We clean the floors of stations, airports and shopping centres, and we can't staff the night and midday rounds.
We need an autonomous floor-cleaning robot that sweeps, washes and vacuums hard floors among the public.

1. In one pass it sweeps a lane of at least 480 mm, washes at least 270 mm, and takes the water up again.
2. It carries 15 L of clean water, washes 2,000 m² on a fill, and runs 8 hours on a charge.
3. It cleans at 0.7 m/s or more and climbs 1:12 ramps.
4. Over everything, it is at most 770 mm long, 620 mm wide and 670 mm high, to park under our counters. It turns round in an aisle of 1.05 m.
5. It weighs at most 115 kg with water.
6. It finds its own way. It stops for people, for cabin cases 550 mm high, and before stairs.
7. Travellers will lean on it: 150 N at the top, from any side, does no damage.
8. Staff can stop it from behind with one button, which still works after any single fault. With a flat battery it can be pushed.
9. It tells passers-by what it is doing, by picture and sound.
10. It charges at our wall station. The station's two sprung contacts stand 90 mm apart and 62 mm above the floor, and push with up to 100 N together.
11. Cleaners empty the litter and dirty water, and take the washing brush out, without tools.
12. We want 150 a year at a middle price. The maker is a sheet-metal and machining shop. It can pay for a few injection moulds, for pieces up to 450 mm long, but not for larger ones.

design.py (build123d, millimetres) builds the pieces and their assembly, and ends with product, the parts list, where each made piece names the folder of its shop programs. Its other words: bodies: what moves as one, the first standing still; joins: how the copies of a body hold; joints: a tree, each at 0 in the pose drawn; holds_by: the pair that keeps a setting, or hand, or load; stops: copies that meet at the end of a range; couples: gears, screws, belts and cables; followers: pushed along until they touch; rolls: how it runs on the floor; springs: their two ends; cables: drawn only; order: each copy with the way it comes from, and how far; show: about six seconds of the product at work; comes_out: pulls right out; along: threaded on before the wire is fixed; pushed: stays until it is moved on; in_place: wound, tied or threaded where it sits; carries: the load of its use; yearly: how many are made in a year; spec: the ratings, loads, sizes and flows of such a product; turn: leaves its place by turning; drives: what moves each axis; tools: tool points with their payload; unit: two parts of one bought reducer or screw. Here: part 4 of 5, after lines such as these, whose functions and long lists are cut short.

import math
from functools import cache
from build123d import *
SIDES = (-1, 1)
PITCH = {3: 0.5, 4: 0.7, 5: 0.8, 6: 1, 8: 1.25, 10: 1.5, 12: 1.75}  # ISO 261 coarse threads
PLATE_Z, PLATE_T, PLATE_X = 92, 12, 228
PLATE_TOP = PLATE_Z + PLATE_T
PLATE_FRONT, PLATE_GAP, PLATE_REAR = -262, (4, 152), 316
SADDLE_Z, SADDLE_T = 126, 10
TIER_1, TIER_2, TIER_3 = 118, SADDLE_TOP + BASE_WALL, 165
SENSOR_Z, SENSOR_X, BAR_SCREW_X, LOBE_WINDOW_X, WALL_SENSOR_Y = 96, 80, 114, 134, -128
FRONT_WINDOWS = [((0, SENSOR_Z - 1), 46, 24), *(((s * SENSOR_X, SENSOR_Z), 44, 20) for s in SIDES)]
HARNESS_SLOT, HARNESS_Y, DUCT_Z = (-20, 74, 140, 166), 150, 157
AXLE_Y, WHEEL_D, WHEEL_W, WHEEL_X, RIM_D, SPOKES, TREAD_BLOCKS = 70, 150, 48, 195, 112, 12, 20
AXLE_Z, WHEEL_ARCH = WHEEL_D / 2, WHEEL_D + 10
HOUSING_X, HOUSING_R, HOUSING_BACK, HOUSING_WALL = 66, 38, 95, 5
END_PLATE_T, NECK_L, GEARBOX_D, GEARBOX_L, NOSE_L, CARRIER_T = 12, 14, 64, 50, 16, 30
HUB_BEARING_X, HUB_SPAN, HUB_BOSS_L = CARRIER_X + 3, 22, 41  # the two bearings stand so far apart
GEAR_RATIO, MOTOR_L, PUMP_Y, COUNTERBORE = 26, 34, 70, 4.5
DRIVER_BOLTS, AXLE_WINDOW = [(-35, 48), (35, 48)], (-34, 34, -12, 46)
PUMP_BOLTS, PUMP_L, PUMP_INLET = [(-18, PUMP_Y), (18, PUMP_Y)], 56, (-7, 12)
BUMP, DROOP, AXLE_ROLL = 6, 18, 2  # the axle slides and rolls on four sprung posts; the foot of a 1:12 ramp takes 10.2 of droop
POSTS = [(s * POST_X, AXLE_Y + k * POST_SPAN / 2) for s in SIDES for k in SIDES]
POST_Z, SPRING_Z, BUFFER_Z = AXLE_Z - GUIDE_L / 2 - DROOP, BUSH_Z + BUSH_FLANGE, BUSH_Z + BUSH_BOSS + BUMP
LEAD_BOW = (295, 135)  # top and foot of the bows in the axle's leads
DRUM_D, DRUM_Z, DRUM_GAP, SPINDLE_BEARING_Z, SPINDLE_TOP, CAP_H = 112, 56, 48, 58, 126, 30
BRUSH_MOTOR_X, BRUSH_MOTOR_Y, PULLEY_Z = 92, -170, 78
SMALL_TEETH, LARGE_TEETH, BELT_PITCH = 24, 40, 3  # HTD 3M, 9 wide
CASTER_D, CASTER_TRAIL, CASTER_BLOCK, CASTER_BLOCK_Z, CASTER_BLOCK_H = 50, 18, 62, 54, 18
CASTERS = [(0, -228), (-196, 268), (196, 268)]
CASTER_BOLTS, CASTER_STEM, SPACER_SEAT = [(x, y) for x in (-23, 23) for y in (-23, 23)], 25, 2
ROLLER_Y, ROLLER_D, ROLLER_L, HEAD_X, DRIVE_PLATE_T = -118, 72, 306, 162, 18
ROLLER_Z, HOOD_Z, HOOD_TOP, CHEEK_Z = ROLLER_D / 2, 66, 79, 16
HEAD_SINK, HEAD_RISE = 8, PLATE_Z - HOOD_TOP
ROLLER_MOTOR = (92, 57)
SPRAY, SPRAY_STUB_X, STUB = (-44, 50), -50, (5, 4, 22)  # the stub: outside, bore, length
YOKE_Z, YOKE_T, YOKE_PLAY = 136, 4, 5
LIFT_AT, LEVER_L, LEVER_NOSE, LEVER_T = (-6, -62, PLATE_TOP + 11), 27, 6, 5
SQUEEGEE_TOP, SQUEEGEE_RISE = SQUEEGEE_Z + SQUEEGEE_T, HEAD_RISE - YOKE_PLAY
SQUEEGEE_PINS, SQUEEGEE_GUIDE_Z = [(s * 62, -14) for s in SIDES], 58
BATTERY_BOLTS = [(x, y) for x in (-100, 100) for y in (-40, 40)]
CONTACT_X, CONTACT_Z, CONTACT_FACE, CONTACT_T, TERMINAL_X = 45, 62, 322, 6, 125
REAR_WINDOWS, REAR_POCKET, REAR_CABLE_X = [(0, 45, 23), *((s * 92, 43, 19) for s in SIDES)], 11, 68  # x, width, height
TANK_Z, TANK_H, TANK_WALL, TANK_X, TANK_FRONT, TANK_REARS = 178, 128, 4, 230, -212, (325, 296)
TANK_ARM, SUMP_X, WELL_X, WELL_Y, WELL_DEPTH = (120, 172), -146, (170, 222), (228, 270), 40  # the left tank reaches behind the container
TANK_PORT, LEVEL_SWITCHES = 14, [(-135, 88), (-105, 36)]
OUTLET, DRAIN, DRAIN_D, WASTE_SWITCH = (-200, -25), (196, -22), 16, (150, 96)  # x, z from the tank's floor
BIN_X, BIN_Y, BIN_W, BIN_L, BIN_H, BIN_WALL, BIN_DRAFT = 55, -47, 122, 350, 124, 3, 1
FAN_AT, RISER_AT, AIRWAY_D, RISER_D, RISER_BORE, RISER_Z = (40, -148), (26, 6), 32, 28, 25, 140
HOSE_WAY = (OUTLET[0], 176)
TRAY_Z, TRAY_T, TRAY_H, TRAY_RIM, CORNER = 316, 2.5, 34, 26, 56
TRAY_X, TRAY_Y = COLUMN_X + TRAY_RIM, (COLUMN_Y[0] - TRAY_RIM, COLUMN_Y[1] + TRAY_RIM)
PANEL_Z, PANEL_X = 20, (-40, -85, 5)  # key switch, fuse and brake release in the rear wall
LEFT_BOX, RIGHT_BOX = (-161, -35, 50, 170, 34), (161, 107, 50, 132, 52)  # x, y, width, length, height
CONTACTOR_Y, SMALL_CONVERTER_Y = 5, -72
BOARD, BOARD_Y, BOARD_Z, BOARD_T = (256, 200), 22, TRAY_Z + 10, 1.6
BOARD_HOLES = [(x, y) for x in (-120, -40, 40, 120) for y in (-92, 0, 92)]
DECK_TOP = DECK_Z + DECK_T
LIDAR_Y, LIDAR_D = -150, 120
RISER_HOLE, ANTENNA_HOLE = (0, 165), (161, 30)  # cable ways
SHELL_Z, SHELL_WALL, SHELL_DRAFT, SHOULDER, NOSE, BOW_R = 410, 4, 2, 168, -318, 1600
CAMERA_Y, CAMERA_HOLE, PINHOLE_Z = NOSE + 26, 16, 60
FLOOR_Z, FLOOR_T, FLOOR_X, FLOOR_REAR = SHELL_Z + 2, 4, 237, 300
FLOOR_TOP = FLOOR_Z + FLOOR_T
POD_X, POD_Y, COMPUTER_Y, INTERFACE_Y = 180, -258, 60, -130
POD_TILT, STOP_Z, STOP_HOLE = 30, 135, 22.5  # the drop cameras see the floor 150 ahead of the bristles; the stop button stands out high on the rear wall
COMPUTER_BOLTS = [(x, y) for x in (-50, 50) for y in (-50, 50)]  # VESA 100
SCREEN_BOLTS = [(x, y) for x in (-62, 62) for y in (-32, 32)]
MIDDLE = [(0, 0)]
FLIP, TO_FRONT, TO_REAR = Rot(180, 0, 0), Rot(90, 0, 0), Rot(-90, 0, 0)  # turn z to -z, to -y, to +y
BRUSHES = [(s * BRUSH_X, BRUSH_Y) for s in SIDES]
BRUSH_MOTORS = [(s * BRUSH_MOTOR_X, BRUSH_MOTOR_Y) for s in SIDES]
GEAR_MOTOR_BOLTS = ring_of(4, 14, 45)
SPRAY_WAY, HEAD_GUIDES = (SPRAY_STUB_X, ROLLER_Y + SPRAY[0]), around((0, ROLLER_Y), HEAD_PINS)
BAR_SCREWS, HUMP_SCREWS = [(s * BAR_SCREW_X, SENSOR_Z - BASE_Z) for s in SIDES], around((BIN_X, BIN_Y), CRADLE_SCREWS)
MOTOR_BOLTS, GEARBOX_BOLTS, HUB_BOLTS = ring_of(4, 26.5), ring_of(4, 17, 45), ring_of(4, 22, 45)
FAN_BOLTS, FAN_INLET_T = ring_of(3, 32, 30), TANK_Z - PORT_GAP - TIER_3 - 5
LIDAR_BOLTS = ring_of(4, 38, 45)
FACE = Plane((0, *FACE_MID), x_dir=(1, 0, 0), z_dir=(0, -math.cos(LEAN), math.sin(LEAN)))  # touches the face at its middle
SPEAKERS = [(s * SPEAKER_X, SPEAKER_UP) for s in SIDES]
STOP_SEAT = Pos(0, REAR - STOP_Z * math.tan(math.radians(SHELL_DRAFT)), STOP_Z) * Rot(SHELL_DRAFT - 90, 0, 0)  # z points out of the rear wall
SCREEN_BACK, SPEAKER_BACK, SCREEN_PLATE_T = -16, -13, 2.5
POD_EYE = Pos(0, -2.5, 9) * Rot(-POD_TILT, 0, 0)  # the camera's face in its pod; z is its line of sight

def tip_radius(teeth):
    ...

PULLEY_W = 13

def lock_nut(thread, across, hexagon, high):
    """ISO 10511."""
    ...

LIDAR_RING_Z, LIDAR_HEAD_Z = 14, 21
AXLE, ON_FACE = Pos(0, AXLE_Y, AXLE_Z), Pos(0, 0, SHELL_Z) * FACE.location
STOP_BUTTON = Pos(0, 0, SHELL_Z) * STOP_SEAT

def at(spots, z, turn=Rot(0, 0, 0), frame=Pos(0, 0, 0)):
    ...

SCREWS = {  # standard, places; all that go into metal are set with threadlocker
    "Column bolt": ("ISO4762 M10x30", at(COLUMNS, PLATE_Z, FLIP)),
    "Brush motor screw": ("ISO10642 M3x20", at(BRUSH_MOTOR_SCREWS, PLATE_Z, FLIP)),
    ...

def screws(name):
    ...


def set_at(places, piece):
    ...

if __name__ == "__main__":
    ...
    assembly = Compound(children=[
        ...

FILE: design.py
        *screws("Drum screw"),  # Drum screw
        *screws("Bristle screw"),  # Bristle screw
        *screws("Brush screw"),  # Brush screw
        *screws("Spindle cap screw"),  # Spindle cap screw
        *screws("Caster screw"),  # Caster screw
        *screws("Head screw"),  # Head screw
        *screws("Yoke screw"),  # Yoke screw
        *screws("Servo screw"),  # Servo screw
        *screws("Lever screw"),  # Lever screw
        *screws("Funnel screw"),  # Funnel screw
        *screws("Duct screw"),  # Duct screw
        *screws("Drive plate screw"),  # Drive plate screw
        *screws("Roller motor screw"),  # Roller motor screw
        *screws("Belt cover screw"),  # Belt cover screw
        *screws("Idler pin screw"),  # Idler pin screw
        *screws("Sensor screw"),  # Sensor screw
        *screws("Sensor bar screw"),  # Sensor bar screw
        *screws("Wall sensor screw"),  # Wall sensor screw
        *screws("Base screw"),  # Base screw
        *screws("Battery screw"),  # Battery screw
        *screws("Cradle screw"),  # Cradle screw
        *screws("Contact screw"),  # Contact screw
        *screws("Terminal screw"),  # Terminal screw
        *screws("Contact carrier screw"),  # Contact carrier screw
        *screws("Gearbox screw"),  # Gearbox screw
        *screws("Wheel motor screw"),  # Wheel motor screw
        *screws("Pump screw"),  # Pump screw
        *screws("End plate screw"),  # End plate screw
        *screws("Hub screw"),  # Hub screw
        *screws("Driver screw"),  # Driver screw
        *screws("Band screw"),  # Band screw
        *screws("Axle lid screw"),  # Axle lid screw
        *screws("Wheel screw"),  # Wheel screw
        *screws("Post cap screw"),  # Post cap screw
        *screws("Droop screw"),  # Droop screw
        *screws("Fan screw"),  # Fan screw
        *screws("Fan frame screw"),  # Fan frame screw
        *screws("Hump screw"),  # Hump screw
        *set_at(at(HUMP_SCREWS, TIER_3 + 4), lock_nut(4, 7, 3.2, 5)),  # Hump nut
        *screws("Strip screw"),  # Strip screw
        *screws("Power unit screw"),  # Power unit screw
        *screws("Tray box screw"),  # Tray box screw
        *screws("Socket screw"),  # Socket screw
        *screws("Board screw"),  # Board screw
        *screws("Lidar screw"),  # Lidar screw
        *screws("Module screw"),  # Module screw
        *screws("Deck box screw"),  # Deck box screw
        *screws("Shell post screw"),  # Shell post screw
        *screws("Deck bolt"),  # Deck bolt
        *screws("Floor screw"),  # Floor screw
        *screws("Computer screw"),  # Computer screw
        *screws("Pod screw"),  # Pod screw
        *screws("Rim box screw"),  # Rim box screw
        *screws("Screen screw"),  # Screen screw
        *screws("Screen plate screw"),  # Screen plate screw
        *screws("Speaker screw"),  # Speaker screw
        *screws("Shell screw"),  # Shell screw
    ])


BLACK, SATIN, COATED, BRIGHT, BLUE = "#19191b plastic", "#212224 plastic", "#1d1e20 paint", "aluminium", "#4a9fe6 plastic"
STEEL, ALLOY, STAINLESS = "mild steel S235", "aluminium 6061-T6", "stainless steel 303"
UP, DOWN, LEFT, RIGHT, AHEAD, BEHIND = [0, 0, 1], [0, 0, -1], [-1, 0, 0], [1, 0, 0], [0, -1, 0], [0, 1, 0]
OUT, HANDS = (LEFT, RIGHT), ("left", "right")
CASTER_NAMES = ("front caster", "left caster", "right caster")
WHEEL_MOTOR = "flat brushless servo motor 48 V 150 W 0.36 N m with spring-applied brake 24 V 0.5 N m, hand release and magnetic encoder"
GEARBOX = f"planetary gearbox 64 mm, two stages, {GEAR_RATIO}:1, 25 N m"
BRUSH_MOTOR = "brushless planetary gear motor 36 mm 24 V 30 W, 14:1, 255 rpm, 0.67 N m, with driver"
ROLLER_MOTOR_NAME = "brushless planetary gear motor 42 mm 24 V 80 W, 4:1, 1000 rpm, 0.6 N m, IP65, with driver"
CASTER, LIDAR_NAME, FAN_NAME = "twin wheel swivel castor 50 mm, 60 kg, M10 stem", "lidar 905 nm 12 V 5 W with scan motor and light ring", "brushless wet suction fan motor 24 V 90 W, sealed, with driver"
SMALL_BEARING, HUB_BEARING = "ball bearing 6001-2RS C3, 12 x 28 x 8, stainless, sealed", "ball bearing 6202-2RS C3, 15 x 35 x 11, sealed"
LIFT_SERVO = "servo actuator 24 V 12 W, 3 N m, IP67"
STAINLESS_SCREWS = ("Base screw", "End plate screw", "Hub screw", "Caster screw", "Fan screw", "Drive plate screw", "Idler pin screw", "Head screw", "Yoke screw", "Lever screw", "Funnel screw",  # all that get wet
                    "Brush screw", "Bristle screw", "Drum screw", "Roller motor screw", "Belt cover screw", "Droop screw", "Band screw", "Contact screw", "Terminal screw", "Battery screw")


def made(material, finish, *names):
    return {name: {"folder": name.lower().replace(" ", "_").replace("-", "_"), "material": material, "finish": finish} for name in names}


def bought(name, grams, finish, material=None, **more):
    return {"bought": name, "grams": grams, "finish": finish, **({"material": material} if material else {}), **more}


def threads(spots, d, mouth, end, male=False, pitch=None):
    return [{"male": male, "d": d, "pitch": pitch or PITCH[d], "from": [x, y, mouth], "to": [x, y, end]} for x, y in spots]


def pulley_thread(teeth, bore, d):
    return [{"male": False, "d": d, "pitch": PITCH[d], "from": [round(tip_radius(teeth), 1), 0, PULLEY_W / 2], "to": [bore / 2 - 1, 0, PULLEY_W / 2]}]


def some(name, *numbers):
    return [f"{name}-{k}" for k in numbers]


def every(name, count):
    return some(name, *range(1, count + 1))


def number(k, *names):
    return [f"{name}-{k}" for name in names]


def put(copies, way=UP, travel=60):
    return {"put": [copies] if isinstance(copies, str) else copies, "from": list(way), "travel": travel}


def group(name, first, *steps):
    return {"group": name, "steps": [{"put": [first] if isinstance(first, str) else first}, *steps]}


def share(name, part=1, parts=1):
    """The screws of that name, or one of several equal shares of them."""
    count = len(SCREWS[name][1]) // parts
    return some(name, *range((part - 1) * count + 1, part * count + 1))


def screw_in(name, part=1, parts=1):
    standard, places = SCREWS[name]
    way = Plane(places[(part - 1) * len(places) // parts]).z_dir
    return put(share(name, part, parts), [round(v, 6) + 0 for v in way], float(standard.split("x")[1]) + 12)


def bearing(name, k):
    return number(k, f"{name} bearing outer", f"{name} bearing inner")


def hinge(name, on, at, axis):
    return {"name": name, "type": "hinge", "on": on, "moves": name, "at": list(at), "axis": axis}


def cable(d, finish, *corners):
    """Straight runs from corner to corner, with bends of 3.2 d. A corner that rides on a moving body names it."""
    points, bodies = [Vector(*c[:3]) for c in corners], [c[3] if len(c) > 3 else "frame" for c in corners]
    ways = [(b - a).normalized() for a, b in zip(points, points[1:])]
    through = [(bodies[0], points[0], ways[0])]
    for body, point, before, after in zip(bodies[1:], points[1:], ways, ways[1:]):
        reach = max(3.2 * d * math.tan(math.radians(before.get_angle(after)) / 2), d)
        through += [(body, point - before * reach, before), (body, point + after * reach, after)]
    through.append((bodies[-1], points[-1], ways[-1]))
    return {"d": d, "finish": finish, "through": [[body, [round(v, 2) for v in point], [round(v, 3) for v in way]] for body, point, way in through]}


def from_plug(x, y, level=350):
    """Up out of a plug on the main board, to the level of its run under the deck."""
    return (x, BOARD_Y + y, BOARD_Z + 7), (x, BOARD_Y + y, level)


def down_harness(x, end=DUCT_Z, level=350):
    """Down one lane of the harness, behind the container."""
    return (x, HARNESS_Y, level), (x, HARNESS_Y, end)

def down_to_axle(start, tip, end):
    """Down the harness and through the axle's grommet, in a bow to one side that is longer than the suspension's droop needs."""
    top, foot = LEAD_BOW
    return start, (*start[:2], top), (*tip, (top + foot) / 2), (*end[:2], foot, "axle"), (*end, "axle")


def up_to_computer(x, y, level=350):
    """Through the deck and the shell's floor to the back of the computer."""
    return (x, y, level), (x, y, FLOOR_TOP + 24), (x, COMPUTER_Y + 75, FLOOR_TOP + 24)


def behind_face(x, y, depth):
    """From the interface computer to the back of something in the face, with a loop that lets the shell be lifted off."""
    lane, high = x / 4, FLOOR_TOP + 80
    loop = (lane, INTERFACE_Y - 20, FLOOR_TOP + 28), (lane, INTERFACE_Y - 20, high), (lane, INTERFACE_Y + 70, high), (lane, INTERFACE_Y + 70, high + 40)
    return *loop, *(tuple((ON_FACE * Pos(x, y, z)).position) for z in (depth - 30, depth))


def slack(x, y, level, reach):
    """A loop to one side in a run toward the front: the deck is plugged in while it is still lifted."""
    return (x, y, level), (x + reach, y, level), (x + reach, y - 22, level), (x, y - 22, level)


def spindle_steps(k):
    return [
        group(f"spindle {k}", f"Brush drum-{k}", put(bearing("Small", 2 * k), DOWN, 30), put(bearing("Small", 2 * k - 1), DOWN, 30), put(f"Drum circlip-{k}", DOWN, 15),
              put(f"Brush spindle-{k}", DOWN, 90), put(f"Large pulley-{k}", UP, 60), screw_in("Large set screw", k, 3)),
        group(f"brush motor {k}", f"Motor seat-{k}", put(number(k, "Brush motor", "Brush motor shaft"), UP, 40), screw_in("Brush motor screw", k, 2), put(f"Small pulley-{k}", DOWN, 30), screw_in("Small set screw", k, 3)),
        put(f"@brush motor {k}", DOWN, 80), screw_in("Seat screw", k, 2),
        put(f"@spindle {k}", DOWN, 60), put(some("Drum washer", *range(3 * k - 2, 3 * k + 1)), DOWN, 15), screw_in("Drum screw", k, 2),
        {"put": [f"Brush belt-{k}"], "in_place": "wound"},  # an endless belt: it goes up with the drum, and is hooked over the small pulley before the drum is screwed on
    ]


def caster_steps(k):
    name = "Front caster block-1" if k == 1 else f"Rear caster block-{k - 1}"
    return [
        group(f"caster {k}", name, put(number(k, "Caster head", "Caster fork", "Caster wheel"), DOWN, 30), put(f"Caster nut-{k}", UP, 20), put(some("Caster spacer", *range(4 * k - 3, 4 * k + 1)), UP, 20)),
        put(f"@caster {k}", DOWN, 40), screw_in("Caster screw", k, 3),
    ]


def drive_steps(k):
    out, inward = OUT[k - 1], OUT[2 - k]
    pump = [put("Pump-1", out, 30), screw_in("Pump screw"), put("Valve-1", out, 20)] if k == 1 else []
    return [
        group(f"motor {k}", number(k, "Wheel motor", "Wheel rotor", "Wheel brake", "Wheel encoder"), put(f"Gearbox sun-{k}", out, 20)),
        group(f"drive {k}", f"End plate-{k}", put(f"Gearbox neck-{k}", out, 20), put(number(k, "Gearbox", "Gearbox output"), out, 20), screw_in("Gearbox screw", k, 2), *pump,
              put(f"@motor {k}", inward, 60), screw_in("Wheel motor screw", k, 2)),
        put(f"@drive {k}", out, 80), screw_in("End plate screw", k, 2), put(f"Gearbox nose-{k}", out, 30),
        group(f"hub {k}", f"Hub carrier-{k}", put(some("Post bush", 2 * k - 1, 2 * k), UP, 40), put(bearing("Hub", 2 * k), inward, 45),
              put(number(k, "Outer race spacer", "Inner race spacer"), inward, 35), put(bearing("Hub", 2 * k - 1), inward, 35), put(f"Wheel shaft-{k}", inward, 90),
              put(f"Hub seal-{k}", out, 60), put(f"Wheel spacer-{k}", out, 60), put(f"Wheel key-{k}", UP if k == 1 else DOWN, 15)),
        put(f"@hub {k}", out, 30), screw_in("Hub screw", k, 2),
    ]


def wheel_steps(k):
    out = OUT[k - 1]
    return [
        group(f"wheel {k}", f"Wheel hub-{k}", put(f"Wheel-{k}", out, 50), put(f"Tyre-{k}", out, 60)), put(f"@wheel {k}", out, 60), put(f"Wide washer-{k}", out, 20), screw_in("Wheel screw", k, 2),
        group(f"brush {k}", f"Brush collar-{k}", put(f"Bristle ring-{k}", DOWN, 20), screw_in("Bristle screw", k, 2)), put(f"@brush {k}", DOWN, 30), put(f"Wide washer-{k + 6}", DOWN, 10), screw_in("Brush screw", k, 2),
    ]


POWER, RETURN, SIGNAL, WATER = "#5a1d1a rubber", "black rubber", "#3a3c40 rubber", "#b9dcf2 plastic"
FACE_OUT, STOP_OUT, POD_BACK = ([round(v, 6) + 0 for v in plane.z_dir] for plane in (FACE, Plane(STOP_SEAT), Plane(FLIP * POD_EYE * FLIP)))
FACE_IN = [-v for v in FACE_OUT]
WHEEL_TORQUE = round(0.36 * GEAR_RATIO * 0.8, 1)
BELT_RATIO = LARGE_TEETH / SMALL_TEETH

product = {
    "name": "Autonomous floor cleaning robot",
    "yearly": 150,
    "pieces": {
        **made(STEEL, COATED, "Front plate", "Rear plate", "Rail", "Saddle", "Battery cradle", "Tray", "Shell floor", "Floor rib", "Screen plate"),
        **made(STEEL, "zinc steel", "Lift yoke"),
        **made("ABS", SATIN, "Shell", "Base"),
        **made("ABS", BLACK, "Left tank plate", "Right tank plate", "Hatch plug", "Tray corner"),
        **made("HDPE", "#262729 plastic", "Left tank", "Right tank", "Filler"),
        **made("PC", "#111214 plastic", "Face panel"),
        **made("copolyester", "clear", "Container", "Container lid"),
        **made("PVC", "#c9ccd0 plastic", "Separator column", "Standpipe"),
        **made("PA12", BLACK, "Sensor bar", "Contact carrier", "Belt cover", "Fan inlet", "Container cradle", "Left box", "Right box",
               "Lidar box", "Inertial box", "Router box", "Camera pod", "Camera bezel", "Shell block", "Face frame", "Harness guard", "Hold-down strip",
               "Harness kerb", "Litter tray", "Squeegee funnel", "Deflector", "Exhaust duct", "Rim box"),
        **made("ABS", BLUE, "Brush collar"),
        **made("PA6-GF30", BLACK, "Wheel"),
        **made("aluminium 6063-T6", COATED, "Axle housing", "Washing head", "Riser"),
        **made("acetal (POM)", BLACK, "Tank foot", "Post bush", "Squeegee guide"),
        **made(ALLOY, BRIGHT, "Gearbox nose", "Fan frame", "Motor seat", "Drive plate", "Head guide"),
        **made("steel C45", "blackened steel", "Hub carrier"),
        **made(ALLOY, "#1d1e20 plastic", "Squeegee body"),
        **made(ALLOY, COATED, "Axle lid", "Gearbox neck", "Cap", "Lobe ring", "Deck", "Deck boss", "Shell post", "Brush drum"),
        **made(STAINLESS, "stainless steel", "Front caster block"),
        **made(STEEL, "blackened steel", "Rear caster block"),
        **made("free-cutting steel 11SMnPb30", "zinc steel", "Column"),
        **made(STAINLESS, "stainless steel", "Brush spindle", "Post", "Wheel spacer", "Roller hub", "Idler pin", "End plate",
               "Wheel hub", "Outer race spacer", "Inner race spacer", "Head pin", "Squeegee pin"),
        **made("stainless steel 420", "stainless steel", "Wheel shaft"),
        **made("stainless steel 304", "stainless steel", "Idler plate", "Spray bar", "Spray stub", "Fan spacer", "Lift lever", "Blade spring"),
        **made("spring steel", "blackened steel", "Spring"),
        **made("copper", "nickel", "Charging contact"),
        **made("rubber NR", "#262626 rubber", "Tyre"),
        **made("rubber EPDM", "black rubber", "Squeegee blade", "Front blade", "Litter lip"),
        **made("foam", "#dfe3e6 rubber", "Lid gasket"),  # soft EPDM, 12 kPa when squeezed by a third: 14 N on each clip
        **made("foam", "black rubber", "Tank collar"),
        **made("FR4", "#15171a plastic", "Main board"),
        "Battery": bought("lithium-ion battery 12S 43.2 V 36 Ah in a sealed case, with protection, fuse, thermistor, an enable input and a charging port that blocks reverse current", 10500, "#24507a plastic", threads=threads(BATTERY_BOLTS, 6, 0, 15)),
        "Caster head": bought(CASTER, 48, "zinc steel", "steel", threads=threads(MIDDLE, 10, 0, CASTER_STEM, True)),
        "Caster nut": {"bought": "ISO7040 M10"},
        "Caster fork": bought(CASTER, 90, "blackened steel", "steel"),
        "Caster wheel": bought(CASTER, 80, BLACK, "PA6"),
        "Caster spacer": bought("brass spacer 10 x 5.3 x 22", 11, "brass", "brass"),
        "Drum washer": {"bought": "ISO7089 M5"},
        "Drum circlip": bought("circlip DIN 472 28 x 1.2, stainless", 1.8, "stainless steel", "stainless spring steel 301", flexible=True),
        "Head bush": bought("plain bush ISO 3547 10 x 12 x 8, bronze with PTFE lining", 2, "brass", "phosphor bronze"),
        "Small bearing outer": bought(SMALL_BEARING, 14, "stainless steel", "stainless steel"), "Small bearing inner": bought(SMALL_BEARING, 7, "stainless steel", "stainless steel"),
        "Hub bearing outer": bought(HUB_BEARING, 31, "steel", "steel"), "Hub bearing inner": bought(HUB_BEARING, 14, "steel", "steel"),
        "Bristle ring": bought("side brush bristle ring 184 mm, nylon tufts", 190, "#1b1b1c plastic", "PA6"),
        "Brush motor": bought(BRUSH_MOTOR, 260, "steel", threads=threads(GEAR_MOTOR_BOLTS, 3, 0, -11)),
        "Brush motor shaft": bought(BRUSH_MOTOR, 30, "steel"),
        "Roller motor": bought(ROLLER_MOTOR_NAME, 620, "blackened steel", threads=threads(GEAR_MOTOR_BOLTS, 3, 0, -11)),
        "Roller motor shaft": bought(ROLLER_MOTOR_NAME, 30, "steel"),
        "Small pulley": bought(f"timing pulley HTD 3M, {SMALL_TEETH} teeth, flanged, D bore 8", 13, BRIGHT, "aluminium", threads=pulley_thread(SMALL_TEETH, 8, 3)),
        "Large pulley": bought(f"timing pulley HTD 3M, {LARGE_TEETH} teeth, D bore 12", 36, BRIGHT, "aluminium", threads=pulley_thread(LARGE_TEETH, 12, 4)),
        "Brush belt": bought("timing belt HTD 336-3M-9", 8, "black rubber", "rubber"),
        "Roller belt": bought("timing belt HTD 285-3M-9", 7, "black rubber", "rubber"),
        "Roller": bought("roller brush 75 x 306, nylon tufts in helical rows", 480, "#33363b plastic", "PA6"),
        "Idler plate screw": bought("knurled thumb screw M5 x 12, stainless", 10, "stainless steel", "stainless steel", threads=threads(MIDDLE, 5, 0, -12, True)),
        "Spray plug": bought("tube end plug for a 6 mm bore", 0.5, "black rubber", "rubber EPDM"),
        "Magnet": {"bought": "MAGNET 10x3"},
        "Lift servo": bought(LIFT_SERVO, 105, "#2b2d30 paint"),
        "Lift shaft": bought(LIFT_SERVO, 20, "steel", threads=threads(MIDDLE, 4, 1.8 + LEVER_T, -3)),
        "Lift washer": bought("washer ISO 7093 for M5, 15 x 1.2", 1.5, "stainless steel", "stainless steel"),
        "Wheel motor": bought(WHEEL_MOTOR, 480, "blackened steel"),
        "Wheel rotor": bought(WHEEL_MOTOR, 190, "steel"),
        "Wheel brake": bought(WHEEL_MOTOR, 180, "zinc steel"),
        "Wheel encoder": bought(WHEEL_MOTOR, 15, BLACK),
        "Gearbox": bought(GEARBOX, 780, "steel", "steel", threads=threads(GEARBOX_BOLTS, 4, 0, 10) + threads(HUB_BOLTS, 4, GEARBOX_L, GEARBOX_L - 10)),
        "Gearbox sun": bought(GEARBOX, 25, "steel", "steel"),
        "Gearbox output": bought(GEARBOX, 300, "steel", "steel"),
        "Wheel driver": bought("two-channel brushless driver 48 V 2 x 12 A with CAN and an enable input, potted", 220, "#2f5d8a paint", threads=threads([(x, 0) for x, _ in DRIVER_BOLTS], 4, 0, 10)),
        "Hub seal": bought("shaft seal 20 x 30 x 4 NBR", 4, "black rubber", "rubber NBR"),
        "Wheel key": bought("parallel key DIN 6885 A 5 x 5 x 25", 5, "steel", "steel"),
        "Wide washer": bought("washer DIN 440 for M6, 24 x 2", 7, "blackened steel", "stainless steel"),
        "Deck washer": bought("washer ISO 7093 for M10, 30 x 2.5", 12, "blackened steel", "steel"),
        "Buffer": bought("buffer ring 12 x 17 x 4, polyurethane 90 Shore A", 0.6, "#c9a227 rubber", "TPU"),
        "Axle grommet": bought("sealing grommet for four cables, for a 20 mm hole in 5 mm", 2, "black rubber", "rubber"),
        "Plate grommet": bought("open grommet for a 22 mm hole in 12 mm", 4, "black rubber", "rubber"),
        "Deck grommet": bought("open grommet for a 34 mm hole in 8 mm", 5, "black rubber", "rubber"),
        "Floor grommet": bought("open grommet for a 34 mm hole in 4 mm", 4, "black rubber", "rubber"),
        "Antenna grommet": bought("open grommet for a 10 mm hole in 8 mm", 1, "black rubber", "rubber"),
        "Tank grommet": bought("tank grommet for a 14 mm hole and a 9 mm stem", 1.5, "black rubber", "rubber EPDM"),  # the stem squeezes it by 19%
        "Pump": bought("water metering pump 24 V 8 W, 10 to 300 mL/min", 520, "steel", threads=threads([(-18, 0), (18, 0)], 4, 0, 11) + threads([PUMP_INLET], 10, PUMP_L, PUMP_L - 9, pitch=1)),
        "Fan": bought(FAN_NAME, 330, BLACK, threads=threads(FAN_BOLTS, 4, 0, -11)),
        "Fan impeller": bought(FAN_NAME, 30, BRIGHT),
        "Filter": bought("mesh air filter cap with float shut-off for 44 mm pipe", 20, BLACK, "TPE"),
        "Port gasket": bought("self-adhesive face lip seal 32 x 45 x 5, silicone 40 Shore A", 2, "black rubber", "silicone"),  # 3 N on its lip; the suction presses it on
        "Lid clip": bought("stainless spring clip for an 8 mm edge, 20 wide", 1.6, "stainless steel", "stainless spring steel 301", flexible=True),
        "Coupling socket": bought("self-closing tank coupling 10 mm, rubber socket for a 20 mm hole", 3, "black rubber", "rubber EPDM"),
        "Coupling plug": bought("self-closing tank coupling 10 mm, spin-weld elbow plug", 9, BLUE, "HDPE"),  # 12 N each to pull apart: the container draws out with some 40 N
        "Drain cock": bought("spin-weld drain cock, 16 mm bore", 22, BLACK, "HDPE"),
        "Filler plug": bought("vented rubber plug 40 mm", 16, "black rubber", "rubber EPDM"),
        "Cleaning plug": bought("airtight rubber plug 40 mm", 16, "black rubber", "rubber EPDM"),
        "Tank outlet": bought("push-in tank nipple with strainer, barbed stem 9 mm, for 6 mm hose and ear clip", 3, BLUE, "acetal (POM)"),
        "Level switch": bought("push-in water level switch, barbed stem 9 mm", 12, "#2f7fc4 plastic", "PP"),
        "Valve": bought("solenoid water valve 24 V 4 W, IP65, M10 x 1", 90, "#2f7fc4 plastic", threads=threads(MIDDLE, 10, 0, -7, True, 1)),
        "Cable lug": bought("ring cable lug M5, 90 degrees, tinned copper", 2, "nickel", "copper"),
        "Terminal washer": {"bought": "DIN137 M5", "finish": "stainless steel"},
        "Range sensor": bought("infrared range sensor 5 V", 12, BLACK, threads=threads([(-12, 0), (12, 0)], 3, 0, 7)),
        "Dock sensor": bought("infrared floor and beacon sensor 5 V", 14, BLACK, threads=threads([(-12, 0), (12, 0)], 3, 0, 7)),
        "Wall sensor": bought("infrared wall sensor 5 V", 12, BLACK),
        "Hump nut": {"bought": "ISO10511 M4"},
        "Board spacer": {"bought": "STANDOFF M3x10"},
        "Contactor": bought("DC contactor 60 V 50 A, coil 24 V", 150, "#c9ccd0 plastic", threads=threads([(0, -20), (0, 20)], 4, 0, 10)),
        "Small converter": bought("DC converter 48 V to 12 V 8 A", 110, BRIGHT, threads=threads([(0, -20), (0, 20)], 4, 0, 10)),
        "Large converter": bought("DC converter 48 V to 24 V 25 A", 460, BRIGHT, threads=threads([(0, -40), (0, 40)], 4, 0, 10)),
        "Antenna": bought("adhesive Wi-Fi and 4G antenna", 20, BLACK, "ABS"),
        "Service sockets": bought("panel socket pair, USB", 15, BLACK, threads=threads([(-27, 0), (27, 0)], 3, 0, -8)),
        "Main switch": bought("key switch 60 V 2 A, M16, IP67", 40, "chrome", threads=threads(MIDDLE, 16, 0, -12, True, 1)),
        "Fuse holder": bought("panel fuse holder M16, IP67, with fuse 40 A", 20, BLACK, threads=threads(MIDDLE, 16, 0, -12, True, 1)),
        "Brake release": bought("twist-lock pull knob M16 with Bowden cable", 90, "#d8b21c plastic", threads=threads(MIDDLE, 16, 0, -12, True, 1)),
        "Panel nut": bought("panel nut M16 x 1", 4, "zinc steel", threads=threads(MIDDLE, 16, 0, 4, pitch=1)),
        "Stop button": bought("emergency stop button 22 mm, two break contacts", 70, "#c0281e plastic", threads=threads(MIDDLE, 22, 0, -12, True, 1)),
        "Stop button nut": bought("panel nut M22 x 1", 6, "zinc steel", threads=threads(MIDDLE, 22, 0, 4, pitch=1)),
        "Inertial unit": bought("nine-axis inertial unit 5 V", 30, "#d9772b paint", threads=threads([(0, -16), (0, 16)], 4, 0, 10)),
        "Router": bought("Wi-Fi and 4G router 12 V 5 W", 120, BRIGHT, threads=threads([(0, -16), (0, 16)], 4, 0, 10)),
        "Lidar base": bought(LIDAR_NAME, 380, BLACK, threads=threads(LIDAR_BOLTS, 4, 0, 10)),
        "Lidar head": bought(LIDAR_NAME, 160, "#111214 plastic"),
        "Lidar ring": bought(LIDAR_NAME, 25, "#8fc0e6 plastic"),
        "Lidar rim": bought(LIDAR_NAME, 8, BRIGHT),
        "Drop camera": bought("time-of-flight ranging camera 16 mm, USB", 15, "#111214 plastic", "aluminium"),
        "Depth camera": bought("3D camera, USB", 70, "#111214 plastic", threads=threads([(-20, 0), (20, 0)], 4, 0, 10)),
        "Computer": bought("x86 computer 12 V 35 W, passively cooled", 1900, "#55585c paint", threads=threads(COMPUTER_BOLTS, 4, 0, 10)),
        "Interface computer": bought("ARM computer 12 V 6 W in a case", 220, "#55585c paint", threads=threads([(-30, 0), (30, 0)], 4, 0, 10)),
        "Screen": bought("touch screen 7 inch IPS 1024 x 600, 5 V 3 W", 270, "#1b2028 plastic", threads=threads(SCREEN_BOLTS, 3, SCREEN_BACK, SCREEN_BACK + 7)),
        "Speaker": bought("loudspeaker 37 mm 4 ohm 3 W", 30, "#0b0b0c plastic"),
        **{name: {"bought": standard, "finish": "stainless steel" if name in STAINLESS_SCREWS else "blackened steel"} for name, (standard, _) in SCREWS.items()},
    },
    "bodies": {
        "frame": ["Front plate-1"],
        "axle": [
            "Axle housing-1", "Axle lid-1", "Axle grommet-1", "Wheel driver-1", "Pump-1", "Valve-1", *every("Hub bearing outer", 4), *every("Post bush", 4),
            *(c for k in (1, 2) for c in number(k, "End plate", "Wheel motor", "Wheel brake", "Wheel encoder", "Gearbox neck", "Gearbox", "Gearbox nose", "Hub carrier", "Hub seal", "Outer race spacer")),
            *(c for name in ("Gearbox screw", "Wheel motor screw", "Pump screw", "End plate screw", "Hub screw", "Driver screw", "Band screw", "Axle lid screw") for c in share(name)),
        ],
        **{f"{hand} wheel": [*number(k, "Wheel", "Wheel hub", "Tyre", "Wheel shaft", "Wheel key", "Wheel spacer", "Inner race spacer", "Wide washer", "Wheel screw", "Gearbox output"), *some("Hub bearing inner", 2 * k - 1, 2 * k)] for k, hand in enumerate(HANDS, 1)},
        **{f"{hand} rotor": number(k, "Wheel rotor", "Gearbox sun") for k, hand in enumerate(HANDS, 1)},
        **{f"{hand} brush": [*number(k, "Brush spindle", "Brush collar", "Bristle ring", "Large pulley", "Large set screw", "Cap", "Brush screw", "Spindle cap screw"), f"Wide washer-{k + 6}", *some("Small bearing inner", 2 * k - 1, 2 * k), *share("Bristle screw", k, 2)] for k, hand in enumerate(HANDS, 1)},
        **{f"{hand} brush motor": number(k, "Brush motor shaft", "Small pulley", "Small set screw") for k, hand in enumerate(HANDS, 1)},
        "head": [
            *number(1, "Washing head", "Drive plate", "Belt cover", "Roller motor", "Roller belt", "Idler plate", "Idler pin", "Spray bar", "Spray stub", "Spray plug", "Litter tray", "Litter lip", "Lift yoke"),
            *(c for name in ("Head pin", "Head screw", "Yoke screw", "Magnet", "Idler plate screw") for c in every(name, 2)), *some("Small bearing outer", 5, 6), "Small bearing inner-7",
            *(c for name in ("Drive plate screw", "Roller motor screw", "Belt cover screw", "Idler pin screw") for c in share(name)),
        ],
        "squeegee": [*number(1, "Squeegee body", "Front blade", "Squeegee blade", "Squeegee funnel"), *every("Squeegee pin", 2), *every("Lift washer", 2), *share("Funnel screw"), *share("Head screw", 2, 2), *share("Yoke screw", 2, 2)],
        "lift": ["Lift shaft-1", "Lift lever-1", "Lift washer-3", "Lever screw-1"],
        "roller": ["Roller-1", "Roller hub-1", "Large pulley-3", "Large set screw-3", "Small bearing outer-7", *some("Small bearing inner", 5, 6)],
        "roller motor": ["Roller motor shaft-1", "Small pulley-3", "Small set screw-3"],
        **{name: [f"Caster fork-{k}"] for k, name in enumerate(CASTER_NAMES, 1)},
        **{f"{name} wheel": [f"Caster wheel-{k}"] for k, name in enumerate(CASTER_NAMES, 1)},
        "fan": ["Fan impeller-1"],
        "lidar": ["Lidar head-1", "Lidar rim-1"],
        "container": [*number(1, "Container", "Container lid", "Lid gasket", "Separator column", "Standpipe", "Deflector", "Filter"), *every("Lid clip", 4), *every("Coupling socket", 2)],
    },
    "joins": [
        # MIG fillet welds on the frame; the fillers are hot-plate welded, cocks and couplings spin welded, the spray bar's stub TIG welded
        *([f"Rail-{k}", other, "weld"] for k in (1, 2) for other in ("Front plate-1", "Rear plate-1", f"Saddle-{k}")),
        ["Filler-1", "Left tank-1", "weld"], ["Filler-2", "Right tank-1", "weld"],
        ["Drain cock-1", "Left tank-1", "weld"], *([copy, "Right tank-1", "weld"] for copy in ("Drain cock-2", *every("Coupling plug", 2))),
        *([copy, "Shell floor-1", "weld"] for copy in every("Floor rib", 2)), ["Spray stub-1", "Spray bar-1", "weld"],
        ["Filler plug-1", "Filler-1", "press"], ["Cleaning plug-1", "Filler-2", "press"], ["Spray plug-1", "Spray bar-1", "press"],
        *([copy, "Front plate-1", "press"] for copy in (*every("Head guide", 2), *every("Squeegee guide", 2))),
        *([f"Head bush-{k}", f"Head guide-{(k + 1) // 2}", "press"] for k in range(1, 5)),
        *([*number(k, "Drum circlip", "Brush drum"), "snap"] for k in (1, 2)),
        *([copy, "Squeegee body-1", "press"] for copy in ("Front blade-1", "Squeegee blade-1")),
        *([*number(k, "Buffer", "Post"), "press"] for k in range(1, 5)),
        *([*number(k, "Wheel", "Wheel hub"), "overmould"] for k in (1, 2)),
        *([copy, other, "clamp"] for copy in every("Lid clip", 4) for other in ("Container-1", "Container lid-1")),
        *([copy, "Container-1", "snap"] for copy in every("Coupling socket", 2)), ["Magnet-1", "Magnet-2", "magnet"],
        *([f"Small bearing outer-{k}", seat, "press"] for k, seat in enumerate(("Brush drum-1", "Brush drum-1", "Brush drum-2", "Brush drum-2", "Drive plate-1", "Drive plate-1", "Roller-1"), 1)),
        *([f"Small bearing inner-{k}", seat, "press"] for k, seat in enumerate(("Brush spindle-1", "Brush spindle-1", "Brush spindle-2", "Brush spindle-2", "Roller hub-1", "Roller hub-1"), 1)),
        *([f"Hub bearing outer-{k}", f"Hub carrier-{(k + 1) // 2}", "press"] for k in range(1, 5)),
        *([f"Hub bearing inner-{k}", f"Wheel shaft-{(k + 1) // 2}", "press"] for k in range(1, 5)),
        *([f"Post bush-{k}", f"Hub carrier-{(k + 1) // 2}", "press"] for k in range(1, 5)),
        *([*number(k, "Hub seal", "Hub carrier"), "press"] for k in (1, 2)),
        ["Filter-1", "Separator column-1", "press"], ["Harness guard-1", "Tray-1", "snap"],
        *([copy, wall, "snap"] for copy, wall in (("Axle grommet-1", "Axle housing-1"), ("Plate grommet-1", "Front plate-1"), ("Plate grommet-2", "Rear plate-1"), ("Deck grommet-1", "Deck-1"),
                                                  ("Antenna grommet-1", "Deck-1"), ("Floor grommet-1", "Shell floor-1"))),
        *([f"Tank grommet-{k}", "Right tank-1" if k == 4 else "Left tank-1", "snap"] for k in range(1, 5)),
        *([copy, f"Tank grommet-{k}", "press"] for k, copy in enumerate(("Tank outlet-1", *every("Level switch", 3)), 1)),
        *([copy, "Tray-1", "press"] for copy in every("Board spacer", len(BOARD_HOLES))),
        # A sun gear drives by its flat; retaining compound keeps it on the rotor
        *([*number(k, a, b), "glue"] for k in (1, 2) for a, b in (("Gearbox sun", "Wheel rotor"), ("Tyre", "Wheel"), ("Drop camera", "Camera pod"))),
        *([copy, "Base-1", "glue"] for copy in (*every("Lobe ring", 2), "Harness kerb-1", "Hatch plug-1")),
        *([copy, "Shell-1", "glue"] for copy in (*every("Shell block", 4), "Face panel-1", "Face frame-1", "Camera bezel-1")),
        ["Separator column-1", "Container-1", "glue"], ["Standpipe-1", "Container-1", "glue"], ["Lid gasket-1", "Container lid-1", "glue"], ["Deflector-1", "Standpipe-1", "glue"],
        ["Litter lip-1", "Litter tray-1", "glue"], ["Magnet-1", "Drive plate-1", "glue"], ["Magnet-2", "Litter tray-1", "glue"],
        ["Port gasket-1", "Fan inlet-1", "glue"], ["Port gasket-2", "Container cradle-1", "glue"], ["Spray bar-1", "Drive plate-1", "glue"], ["Riser-1", "Container cradle-1", "glue"], ["Antenna-1", "Right box-1", "glue"],
    ],
    "joints": [
        {"name": "suspension", "type": "turn-slide", "on": "frame", "moves": "axle", "at": [0, AXLE_Y, AXLE_Z], "axis": UP, "about": BEHIND, "range": {"slide": [-DROOP, BUMP], "turn": [-AXLE_ROLL, AXLE_ROLL]}},
        {"name": "head", "type": "slide", "on": "frame", "moves": "head", "at": [0, HEAD_GUIDES[0][1], PLATE_TOP], "axis": UP, "range": [-HEAD_SINK, HEAD_RISE], "holds_by": "load"},
        {"name": "squeegee", "type": "slide", "on": "frame", "moves": "squeegee", "at": [0, SQUEEGEE_PINS[0][1], PLATE_Z], "axis": UP, "range": [-YOKE_PLAY, SQUEEGEE_RISE], "holds_by": "load"},
        {**hinge("lift", "frame", LIFT_AT, RIGHT), "range": [0, 90]},
        *(hinge(f"{hand} {name}", "axle", (s * x, AXLE_Y, AXLE_Z), RIGHT) for s, hand in zip(SIDES, HANDS) for name, x in (("wheel", HUB_BEARING_X + 11), ("rotor", HOUSING_X - 17))),
        *(hinge(f"{hand} brush", "frame", (*place, SPINDLE_BEARING_Z + 8), UP) for place, hand in zip(BRUSHES, HANDS)),
        *(hinge(f"{hand} brush motor", "frame", (*place, PLATE_TOP + 6), UP) for place, hand in zip(BRUSH_MOTORS, HANDS)),
        hinge("roller", "head", (HEAD_X + 8, ROLLER_Y, ROLLER_Z), RIGHT),
        hinge("roller motor", "head", (HEAD_X, ROLLER_Y + ROLLER_MOTOR[0], ROLLER_MOTOR[1]), RIGHT),
        *(hinge(name, "frame", (*place, CASTER_BLOCK_Z), UP) for place, name in zip(CASTERS, CASTER_NAMES)),
        *(hinge(f"{name} wheel", name, (x, y + CASTER_TRAIL, CASTER_D / 2), RIGHT) for (x, y), name in zip(CASTERS, CASTER_NAMES)),
        hinge("fan", "frame", (*FAN_AT, TIER_3 - 30), UP),
        hinge("lidar", "frame", (0, LIDAR_Y, DECK_TOP + LIDAR_HEAD_Z + 3), UP),
        {"name": "container", "type": "slide", "on": "frame", "moves": "container", "at": [BIN_X, BIN_Y, TANK_Z], "axis": AHEAD, "range": [0, BIN_L], "comes_out": True, "holds_by": ["Coupling socket-1", "Coupling plug-1"]},
    ],
    "stops": [
        {"joint": "suspension.slide", "at": BUMP, "between": ["Post bush-1", "Buffer-1"]},
        {"joint": "suspension.slide", "at": -DROOP, "between": ["Hub carrier-1", "Wide washer-3"]},
        {"joint": "head", "at": -HEAD_SINK, "between": ["Lift yoke-1", "Head guide-1"]},
        {"joint": "head", "at": HEAD_RISE, "between": ["Washing head-1", "Head guide-1"]},
        {"joint": "squeegee", "at": -YOKE_PLAY, "between": ["Lift washer-1", "Lift yoke-1"]},
        {"joint": "squeegee", "at": SQUEEGEE_RISE, "between": ["Squeegee pin-1", "Squeegee guide-1"]},
        {"joint": "container", "at": 0, "between": ["Container-1", "Container cradle-1"]},
    ],
    "couples": [
        *({"follows": f"{hand} rotor", "drive": f"{hand} wheel", "ratio": GEAR_RATIO, "between": number(k, "Gearbox sun", "Gearbox output"), "unit": True} for k, hand in enumerate(HANDS, 1)),
        *({"follows": f"{hand} brush motor", "drive": f"{hand} brush", "between": number(k, "Small pulley", "Large pulley"), "belt": f"Brush belt-{k}"} for k, hand in enumerate(HANDS, 1)),
        {"follows": "roller motor", "drive": "roller", "between": ["Small pulley-3", "Large pulley-3"], "belt": "Roller belt-1"},
    ],
    "followers": [{"joint": "head", "between": ["Lift yoke-1", "Lift lever-1"], "pushed": True}, {"joint": "squeegee", "between": ["Lift washer-1", "Lift yoke-1"], "pushed": True}],
    "springs": [
        *({"copy": f"Spring-{k}", "from": ["axle", [x, y, SPRING_Z]], "to": ["frame", [x, y, SADDLE_Z]]} for k, (x, y) in enumerate(POSTS, 1)),
        *({"copy": f"Blade spring-{k}", "from": ["squeegee", [x, y, SQUEEGEE_TOP]], "to": ["frame", [x, y, SQUEEGEE_GUIDE_Z]]} for k, (x, y) in enumerate(SQUEEGEE_PINS, 1)),
    ],
    "rolls": {"along": AHEAD, "wheels": [*([f"{hand} wheel", f"Tyre-{k}"] for k, hand in enumerate(HANDS, 1)), *([f"{name} wheel", f"Caster wheel-{k}"] for k, name in enumerate(CASTER_NAMES, 1))]},
    "drives": [
        *({"joint": f"{hand} wheel", "by": number(k, "Wheel motor", "Wheel rotor"), "rated": WHEEL_TORQUE, "peak": 20, "speed": 612, "brake": True} for k, hand in enumerate(HANDS, 1)),
        *({"joint": f"{hand} brush", "by": number(k, "Brush motor", "Brush motor shaft"), "rated": 1.05, "peak": 2, "speed": 255 * 6 / BELT_RATIO} for k, hand in enumerate(HANDS, 1)),
        {"joint": "roller", "by": ["Roller motor-1", "Roller motor shaft-1"], "rated": 0.95, "peak": 2, "speed": 1000 * 6 / BELT_RATIO},
        {"joint": "lift", "by": ["Lift servo-1", "Lift shaft-1"], "rated": 2, "peak": 3, "speed": 120},
        {"joint": "fan", "by": ["Fan-1", "Fan impeller-1"], "rated": 0.02, "peak": 0.04, "speed": 30000 * 6},
        {"joint": "lidar", "by": ["Lidar base-1", "Lidar head-1"], "rated": 0.01, "peak": 0.02, "speed": 3600},
    ],
    "tools": [{"on": "Left tank-1", "at": [-90, 90, TANK_Z + TANK_H / 2], "payload_kg": 15}],  # the clean water, at its centre
    "carries": [{"on": ["Left tank-1"], "newtons": 150}, {"on": ["Right tank-1"], "newtons": 50}],
    # Rails
    #   43.2 V, 40 A: battery and fuse; from there both converters and, through the contactor, the wheel driver (2 x 12 A at most)
    #     The key switch carries no load: it closes the battery's enable input
    #   24 V, 25 A: large converter to the main board; two relays in series feed the brush, roller and fan motors (12 A rated, 22 A with all at their peaks, coils and lift)
    #   12 V, 8 A: small converter to the computer, and on to the interface computer; 12 V and 5 V, 3 A each, on the main board, behind a fuse of their own
    # Wheel motors and encoders: the wheel driver, on CAN. Brakes, pump, valve, contactor: a MOSFET each on the main board.
    # Brush, roller and fan motors: their own drivers, which limit the current under their fuses, a plug each with speed and tacho. Lift servo: a plug with its pulse.
    # Front, rear, wall and level sensors, inertial unit: inputs of the main board. Lidar, cameras, router: the computer.
    # The stop button has two channels. One feeds the first relay, the brakes and the wheel driver's enable; the other the second relay and the contactor.
    #   The controller reads both channels and the rail behind each relay, and starts again only if all four have dropped. A resistor charges the drives before the second relay closes.
    # The knob at the rear opens both brakes by hand, without power.
    # Mean draw while cleaning: wheels 15 W, brushes 20, roller 25, fan 55, coils 20, computers and sensors 40, losses 15; 190 W for 8 h of 1555 Wh.
    "cables": [
        # Battery, fuse, key switch, contactor, converters
        cable(4.5, POWER, (69, 182, 140), (69, 148, 140), (69, 148, 336), (20, 172, 336), (PANEL_X[1], 172, 336), (PANEL_X[1], 189, 336)),
        cable(3, SIGNAL, (PANEL_X[0], 197, 336), (PANEL_X[0], 182, 336), (63, 182, 336), (63, 156, 336), (63, 156, 140), (63, 182, 140)),
        cable(4.5, POWER, (PANEL_X[1] - 6, 200, 336), (-116, 200, 336), (-116, 20, 336), (-143, 20, 336)),
        cable(4.5, RETURN, (58, 182, 140), (58, 146, 140), (58, 146, 331), (-60, 130, 342), (-110, 126, 344), (-110, 13, 344), (-143, 13, 336)),
        cable(4, POWER, (LEFT_BOX[0], CONTACTOR_Y - 28, 330), (LEFT_BOX[0], SMALL_CONVERTER_Y + 28, 330)),
        cable(5, POWER, (-143, -6, 337), (-128, -6, 337), (-100, 8, 347), (120, 8, 347), (122, 82, 337), (140, 82, 337)),
        cable(6, POWER, (140, 138, 331), (17, 142, 331), (17, 120, 331)),
        *(cable(3, POWER if s > 0 else RETURN, (s * CONTACT_X, CONTACT_FACE - 8, CONTACT_Z - 8.5), (s * CONTACT_X, 303, CONTACT_Z - 8.5), (s * (TERMINAL_X - 8), 303, CONTACT_Z - 4)) for s in SIDES),
        cable(3, SIGNAL, *from_plug(99, 14, 353), (99, 0, 353), (-100, 0, 353), (-126, 0, 338), (-143, 0, 338)),
        # Down to the axle, each with a bow for the suspension: supply, CAN, brakes, their hand release, pump and valve. The motors' leads are plugged through the housing's window
        cable(6, POWER, (-143, 6, 334), (-123, 6, 334), (-123, 143, 341), *down_to_axle((22, HARNESS_Y, 343), (68, 166), (22, 148, 104)), (8, 110, 82, "axle")),
        cable(3, SIGNAL, *from_plug(-54, 82, 345), *down_to_axle((16, HARNESS_Y, 345), (62, 164), (16, 149, 98)), (-8, 110, 98, "axle"), (-8, 110, 82, "axle")),
        cable(3, SIGNAL, *from_plug(84, 14), (84, 70, 350), *down_to_axle((29, HARNESS_Y, 350), (74, 170), (24, 142, 101)), (27, 76, 101, "axle"), (27, 70, 96, "axle")),
        cable(3, SIGNAL, (-14, 83.5, 88.5, "axle"), (14, 83.5, 88.5, "axle")),
        cable(4, RETURN, (PANEL_X[2], 197, 336), *down_to_axle((PANEL_X[2], 160, 336), (58, 163), (17.5, 145, 102)), (20, 87, 102, "axle")),
        cable(1.5, RETURN, (20, 85.5, 101.5, "axle"), (-20, 85.5, 101.5, "axle")),
        *(cable(4, POWER, *((s * x, y, z, "axle") for x, y, z in ((32, 92, 88), (14, 96, 92), (14, 70, 124), (23, 110, 124), (23, 110, 82)))) for s in SIDES),
        *(cable(2.5, SIGNAL, (s * 9, 85, 70, "axle"), (s * 9, 95, 70, "axle"), (s * 9, 95, 94, "axle"), (s * 20, 110, 94, "axle"), (s * 20, 110, 82, "axle")) for s in SIDES),
        cable(4, SIGNAL, *from_plug(54, 14), (48, 70, 350), *down_harness(10, 135), (-90, 150, 135, "axle"), (-90, 150, 101, "axle")),
        cable(3, SIGNAL, *from_plug(69, 14, 346), (69, 62, 346), (10, 145, 346), (10, 145, 126), (-141, 145, 126, "axle"), (-141, 145, 79, "axle")),
        # Forward over the axle and the yoke: brush, roller and fan motors, lift, front and wall sensors
        cable(4.5, POWER, *from_plug(38, 78, 353), *down_harness(-5, level=353), (-5, 70, DUCT_Z), (-109, -10, DUCT_Z), (-109, -120, DUCT_Z), (-100, BRUSH_MOTOR_Y + 16, 150)),

        cable(4.5, POWER, *from_plug(61, 78), *down_harness(49), (49, 30, DUCT_Z), (109, -30, DUCT_Z), (109, -120, DUCT_Z), (100, BRUSH_MOTOR_Y + 16, 150)),
        cable(4.5, POWER, *from_plug(84, 78, 353), *down_harness(38, level=353), (38, 120, DUCT_Z), (100, 55, 148), (100, 20, 148), (118, 18, 100), (100, 16, ROLLER_MOTOR[1], "head"), (100, -5, ROLLER_MOTOR[1], "head")),
        cable(4.5, POWER, *from_plug(107, 78), *down_harness(44), (44, -103, DUCT_Z), (44, -103, 127), (44, -126.5, 127)),
        cable(3, SIGNAL, *from_plug(60, 29, 346), (60, 70, 346), *down_harness(-14, level=346), (-14, 16, DUCT_Z), (-14, 16, 115), (-14, LIFT_AT[1] + 32, 115)),
        *(cable(2.5, SIGNAL, *from_plug(-101 + 2.5 * k, 82, 347), *down_harness(3 * k, level=347), (3 * k, 20, DUCT_Z), (-34 + 3 * k, -40, DUCT_Z), (-34 + 3 * k, -110, DUCT_Z), (-34 + 3 * k, -180, 108),
                *([(-34 + 3 * k, -190, 108), (-40, -228, 107)] if k == 0 else [(-34 + 3 * k, -190, 108), (-8 + 6 * k, -214, 107)]), (x, -238, 107), (x, -250, 107), (x, -260, z + 4), (x, PLATE_FRONT - 3.5, z + 4))
          for k, ((x, z), _, _) in enumerate(sorted(FRONT_WINDOWS))),
        cable(2.5, SIGNAL, *from_plug(-77, 82, 344), *down_harness(-10, level=344), (-10, 80, DUCT_Z), (-114, 0, DUCT_Z), (-114, -100, 140), (-114, WALL_SENSOR_Y, 107), (10 - PLATE_X, WALL_SENSOR_Y, 107)),
        cable(2.5, SIGNAL, *from_plug(-73, 82, 354), *down_harness(53, level=354), (53, 35, DUCT_Z), (114, -25, DUCT_Z), (114, -100, 140), (114, WALL_SENSOR_Y, 107), (PLATE_X - 10, WALL_SENSOR_Y, 107)),
        # Back over the battery to the rear sensors
        cable(3, SIGNAL, *from_plug(-53, 58, 349), (33, 158, 349), (33, 158, DUCT_Z + 0.5), (REAR_CABLE_X, 280, DUCT_Z + 0.5), (REAR_CABLE_X, 303.5, DUCT_Z + 0.5), (REAR_CABLE_X, 303.5, CONTACT_Z + 6)),
        *(cable(2, SIGNAL, (REAR_CABLE_X, 301.2, CONTACT_Z + 6), (x, 301.2, CONTACT_Z + 4), (x, CONTACT_FACE - REAR_POCKET, CONTACT_Z + 4)) for x, _, _ in REAR_WINDOWS),
        # Level switches
        *(cable(2.5, SIGNAL, *from_plug(-80 + 2.5 * k, 70, 342 + 3 * k), (-11 + 4 * k, 160, 342 + 3 * k), (-11 + 4 * k, 160, TANK_Z + z), (-19, 136, TANK_Z + z), (-19, y + 4, TANK_Z + z)) for k, (y, z) in enumerate(LEVEL_SWITCHES)),
        cable(2.5, SIGNAL, *from_plug(-75, 70, 354), (-60, 190, 354), (138, 190, 354), (138, 303.5, 354), (138, 303.5, TANK_Z + WASTE_SWITCH[1] + 4)),
        # Deck: inertial unit, lidar, router and its antenna, service sockets
        cable(3, SIGNAL, *from_plug(-100, 70, 346), *slack(-100, -20, 346, 50), (-100, -120, 346)),
        cable(3, POWER, *from_plug(-80, 56), *slack(-80, 20, 350, 50), (-80, -60, 350), (-5, -85, 350), (-5, LIDAR_Y + 9.5, 350)),
        cable(3, POWER, *from_plug(-77, 56, 354), (20, 78, 354), *slack(20, 56, 354, -50), (20, 10, 354), (100, 31, 354), (157, 31, 348), (157, -10, 348)),
        cable(4, SIGNAL, (5, LIDAR_Y + 9.5, 350), (5, 130, 350), *up_to_computer(6, 160)),
        cable(4, SIGNAL, (166, -10, 342), (166, 33, 342), (124, 33, 342), (124, 150, 345), *up_to_computer(10, 168, 345)),
        cable(2, RETURN, (161, 70, 392), (161, 70, 402), (*ANTENNA_HOLE, 402), (*ANTENNA_HOLE, 351), (ANTENNA_HOLE[0], -10, 351)),
        cable(4, SIGNAL, (32, TRAY_Y[0] + 6.5, TRAY_Z + PANEL_Z), (84, TRAY_Y[0] + 6.5, TRAY_Z + PANEL_Z), (84, -90, 352), (-14, -20, 352), (-14, 130, 352), *up_to_computer(0, 165, 352)),
        # Shell: computers, stop button, cameras, screen and speakers
        cable(4, POWER, (-143, SMALL_CONVERTER_Y, 334), (-124, SMALL_CONVERTER_Y, 334), (-124, -40, 346), (-124, 140, 346), *up_to_computer(-9, 168, 346)),
        cable(3, SIGNAL, *from_plug(-56, 70), *up_to_computer(-5, 158)),
        cable(4, SIGNAL, *from_plug(-24, 52), (0, 173, 350), (0, 173, 450), (90, 230, 450), (90, 230, 500), (0, 230, SHELL_Z + STOP_Z - 3), tuple((STOP_BUTTON * Pos(0, 0, -44)).position)),
        *(cable(4, finish, (x, COMPUTER_Y - 75, 428), (x, INTERFACE_Y + 33, 428)) for x, finish in ((-10, POWER), (10, SIGNAL))),
        cable(4, SIGNAL, (60, COMPUTER_Y - 75, 428), (60, -200, 428), (0, -250, 428), (0, CAMERA_Y + 12, 428)),
        *(cable(3, SIGNAL, (s * 75, COMPUTER_Y - 75, 466), (s * 75, -120, 466), *(tuple((Pos(s * POD_X, POD_Y, FLOOR_Z) * FLIP * POD_EYE * Pos(0, 0, z)).position) for z in (-74, -28))) for s in SIDES),
        cable(5, SIGNAL, *behind_face(0, 0, SCREEN_BACK)),
        *(cable(2.5, RETURN, *behind_face(*speaker, SPEAKER_BACK - 14)) for speaker in SPEAKERS),
        # Hoses, an ear clip at each end: from the clean tank's well down outside the electrics to the valve; from the pump to the spray bar; a stretch hose from the squeegee to the riser
        cable(8, WATER, (OUTLET[0], WELL_Y[0] - 14, TANK_Z + OUTLET[1]), (*HOSE_WAY, TANK_Z + OUTLET[1]), (*HOSE_WAY, 60), (-172, AXLE_Y + PUMP_Y + PUMP_INLET[1], AXLE_Z + PUMP_INLET[0], "axle")),
        cable(6, WATER, (-108, 134, 108, "axle"), (-108, 134, 146, "axle"), (-108, 40, 146), (-80, 0, 116), (-80, -104, 116), (SPRAY_STUB_X, -130, 150), (*SPRAY_WAY, 150), (*SPRAY_WAY, SPRAY[1] + 18, "head")),
        cable(RISER_D + 3, RETURN, (*RISER_AT, SQUEEGEE_TOP + 24, "squeegee"), (*RISER_AT, RISER_Z + 8)),
    ],
    "order": [
        {"put": ["Front plate-1", "Rear plate-1"]}, put(every("Rail", 2), UP, 30), put(every("Saddle", 2), UP, 30), put(every("Plate grommet", 2), UP, 20),
        *(group(f"guide {k}", f"Head guide-{k}", put(f"Head bush-{2 * k - 1}", DOWN, 15), put(f"Head bush-{2 * k}", UP, 15)) for k in (1, 2)),
        put("@guide 1", UP, 20), put("@guide 2", UP, 20), put(every("Squeegee guide", 2), DOWN, 50), put(every("Column", 4), UP, 20), screw_in("Column bolt"),
        *spindle_steps(1), *spindle_steps(2), *caster_steps(1), *caster_steps(2), *caster_steps(3),
        group("roller drive", "Drive plate-1", put("Magnet-1", LEFT, 10), put(bearing("Small", 6), LEFT, 30), put(bearing("Small", 5), LEFT, 30), put("Roller hub-1", LEFT, 50),
              put(["Roller motor-1", "Roller motor shaft-1"], LEFT, 40), screw_in("Roller motor screw"), put(["Small pulley-3", "Large pulley-3"], RIGHT, 30),
              screw_in("Small set screw", 3, 3), screw_in("Large set screw", 3, 3)),
        group("idler", "Idler plate-1", put("Idler pin-1", RIGHT, 20), screw_in("Idler pin screw")),
        group("roller", "Roller-1", put(bearing("Small", 7), LEFT, 20)),
        group("spray", "Spray bar-1", put("Spray stub-1", UP, 10)),
        group("litter", "Litter tray-1", put("Litter lip-1", LEFT, 330), put("Magnet-2", RIGHT, 10)),
        group("head", "Washing head-1", put(every("Head pin", 2), UP, 10), screw_in("Head screw", 1, 2), put("@spray", DOWN, 60),
              put("@roller drive", RIGHT, 100), screw_in("Drive plate screw"),
              {"put": ["Roller belt-1"], "in_place": "wound"},  # an endless belt: it slides on over the large pulley, which has no flange
              put("Belt cover-1", RIGHT, 30), screw_in("Belt cover screw")),
        group("squeegee", "Squeegee body-1", put(["Front blade-1", "Squeegee blade-1"], DOWN, 20), put("Squeegee funnel-1", UP, 10), screw_in("Funnel screw"),
              put(every("Squeegee pin", 2), UP, 10), screw_in("Head screw", 2, 2), put(every("Blade spring", 2), UP, 125)),
        group("lift", ["Lift servo-1", "Lift shaft-1"], put("Lift lever-1", RIGHT, 10), put("Lift washer-3", RIGHT, 10), screw_in("Lever screw")), put("@lift", UP, 20), screw_in("Servo screw"),
        put("@head", DOWN, 170), put("Lift yoke-1", UP, 20), screw_in("Yoke screw", 1, 2), put("@squeegee", DOWN, 170), put(every("Lift washer", 2), UP, 10), screw_in("Yoke screw", 2, 2),
        put("Exhaust duct-1", UP, 20), screw_in("Duct screw"),
        group("front sensors", "Sensor bar-1", put(["Dock sensor-1", *every("Range sensor", 2)], AHEAD, 20), screw_in("Sensor screw", 1, 2)),
        put("@front sensors", DOWN, 40), screw_in("Sensor bar screw"), put(every("Wall sensor", 2), DOWN, 20), screw_in("Wall sensor screw"),
        group("contacts", "Contact carrier-1", put([*every("Charging contact", 2), "Dock sensor-2", *some("Range sensor", 3, 4)], BEHIND, 20), screw_in("Contact screw"), screw_in("Sensor screw", 2, 2),
              put(every("Cable lug", 2), AHEAD, 20), put(every("Terminal washer", 2), AHEAD, 20), screw_in("Terminal screw")),
        put("@contacts", DOWN, 40), screw_in("Contact carrier screw"),
        group("base", "Base-1", put(["Container cradle-1", "Harness kerb-1"], UP, 30), screw_in("Hump screw"), put(every("Hump nut", len(HUMP_SCREWS)), UP, 10), put("Riser-1", UP, 40)),
        put("@base", UP, 250), screw_in("Base screw"), put(every("Fan spacer", 3), UP, 70), put([*every("Lobe ring", 2), "Hatch plug-1"], UP, 30),
        put(every("Post", 4), DOWN, 90), put(every("Cap", 6), UP, 20), screw_in("Post cap screw"), screw_in("Spindle cap screw"), put(every("Buffer", 4), DOWN, 70),
        group("axle", "Axle housing-1", put("Wheel driver-1", RIGHT, 130), screw_in("Driver screw"), screw_in("Band screw"), put("Axle grommet-1", UP, 20), *drive_steps(1), *drive_steps(2),
              put("Axle lid-1", UP, 20), screw_in("Axle lid screw"), put(every("Spring", 4), UP, 10)),
        put("@axle", DOWN, 130), put(some("Wide washer", 3, 4, 5, 6), DOWN, 20), screw_in("Droop screw"),
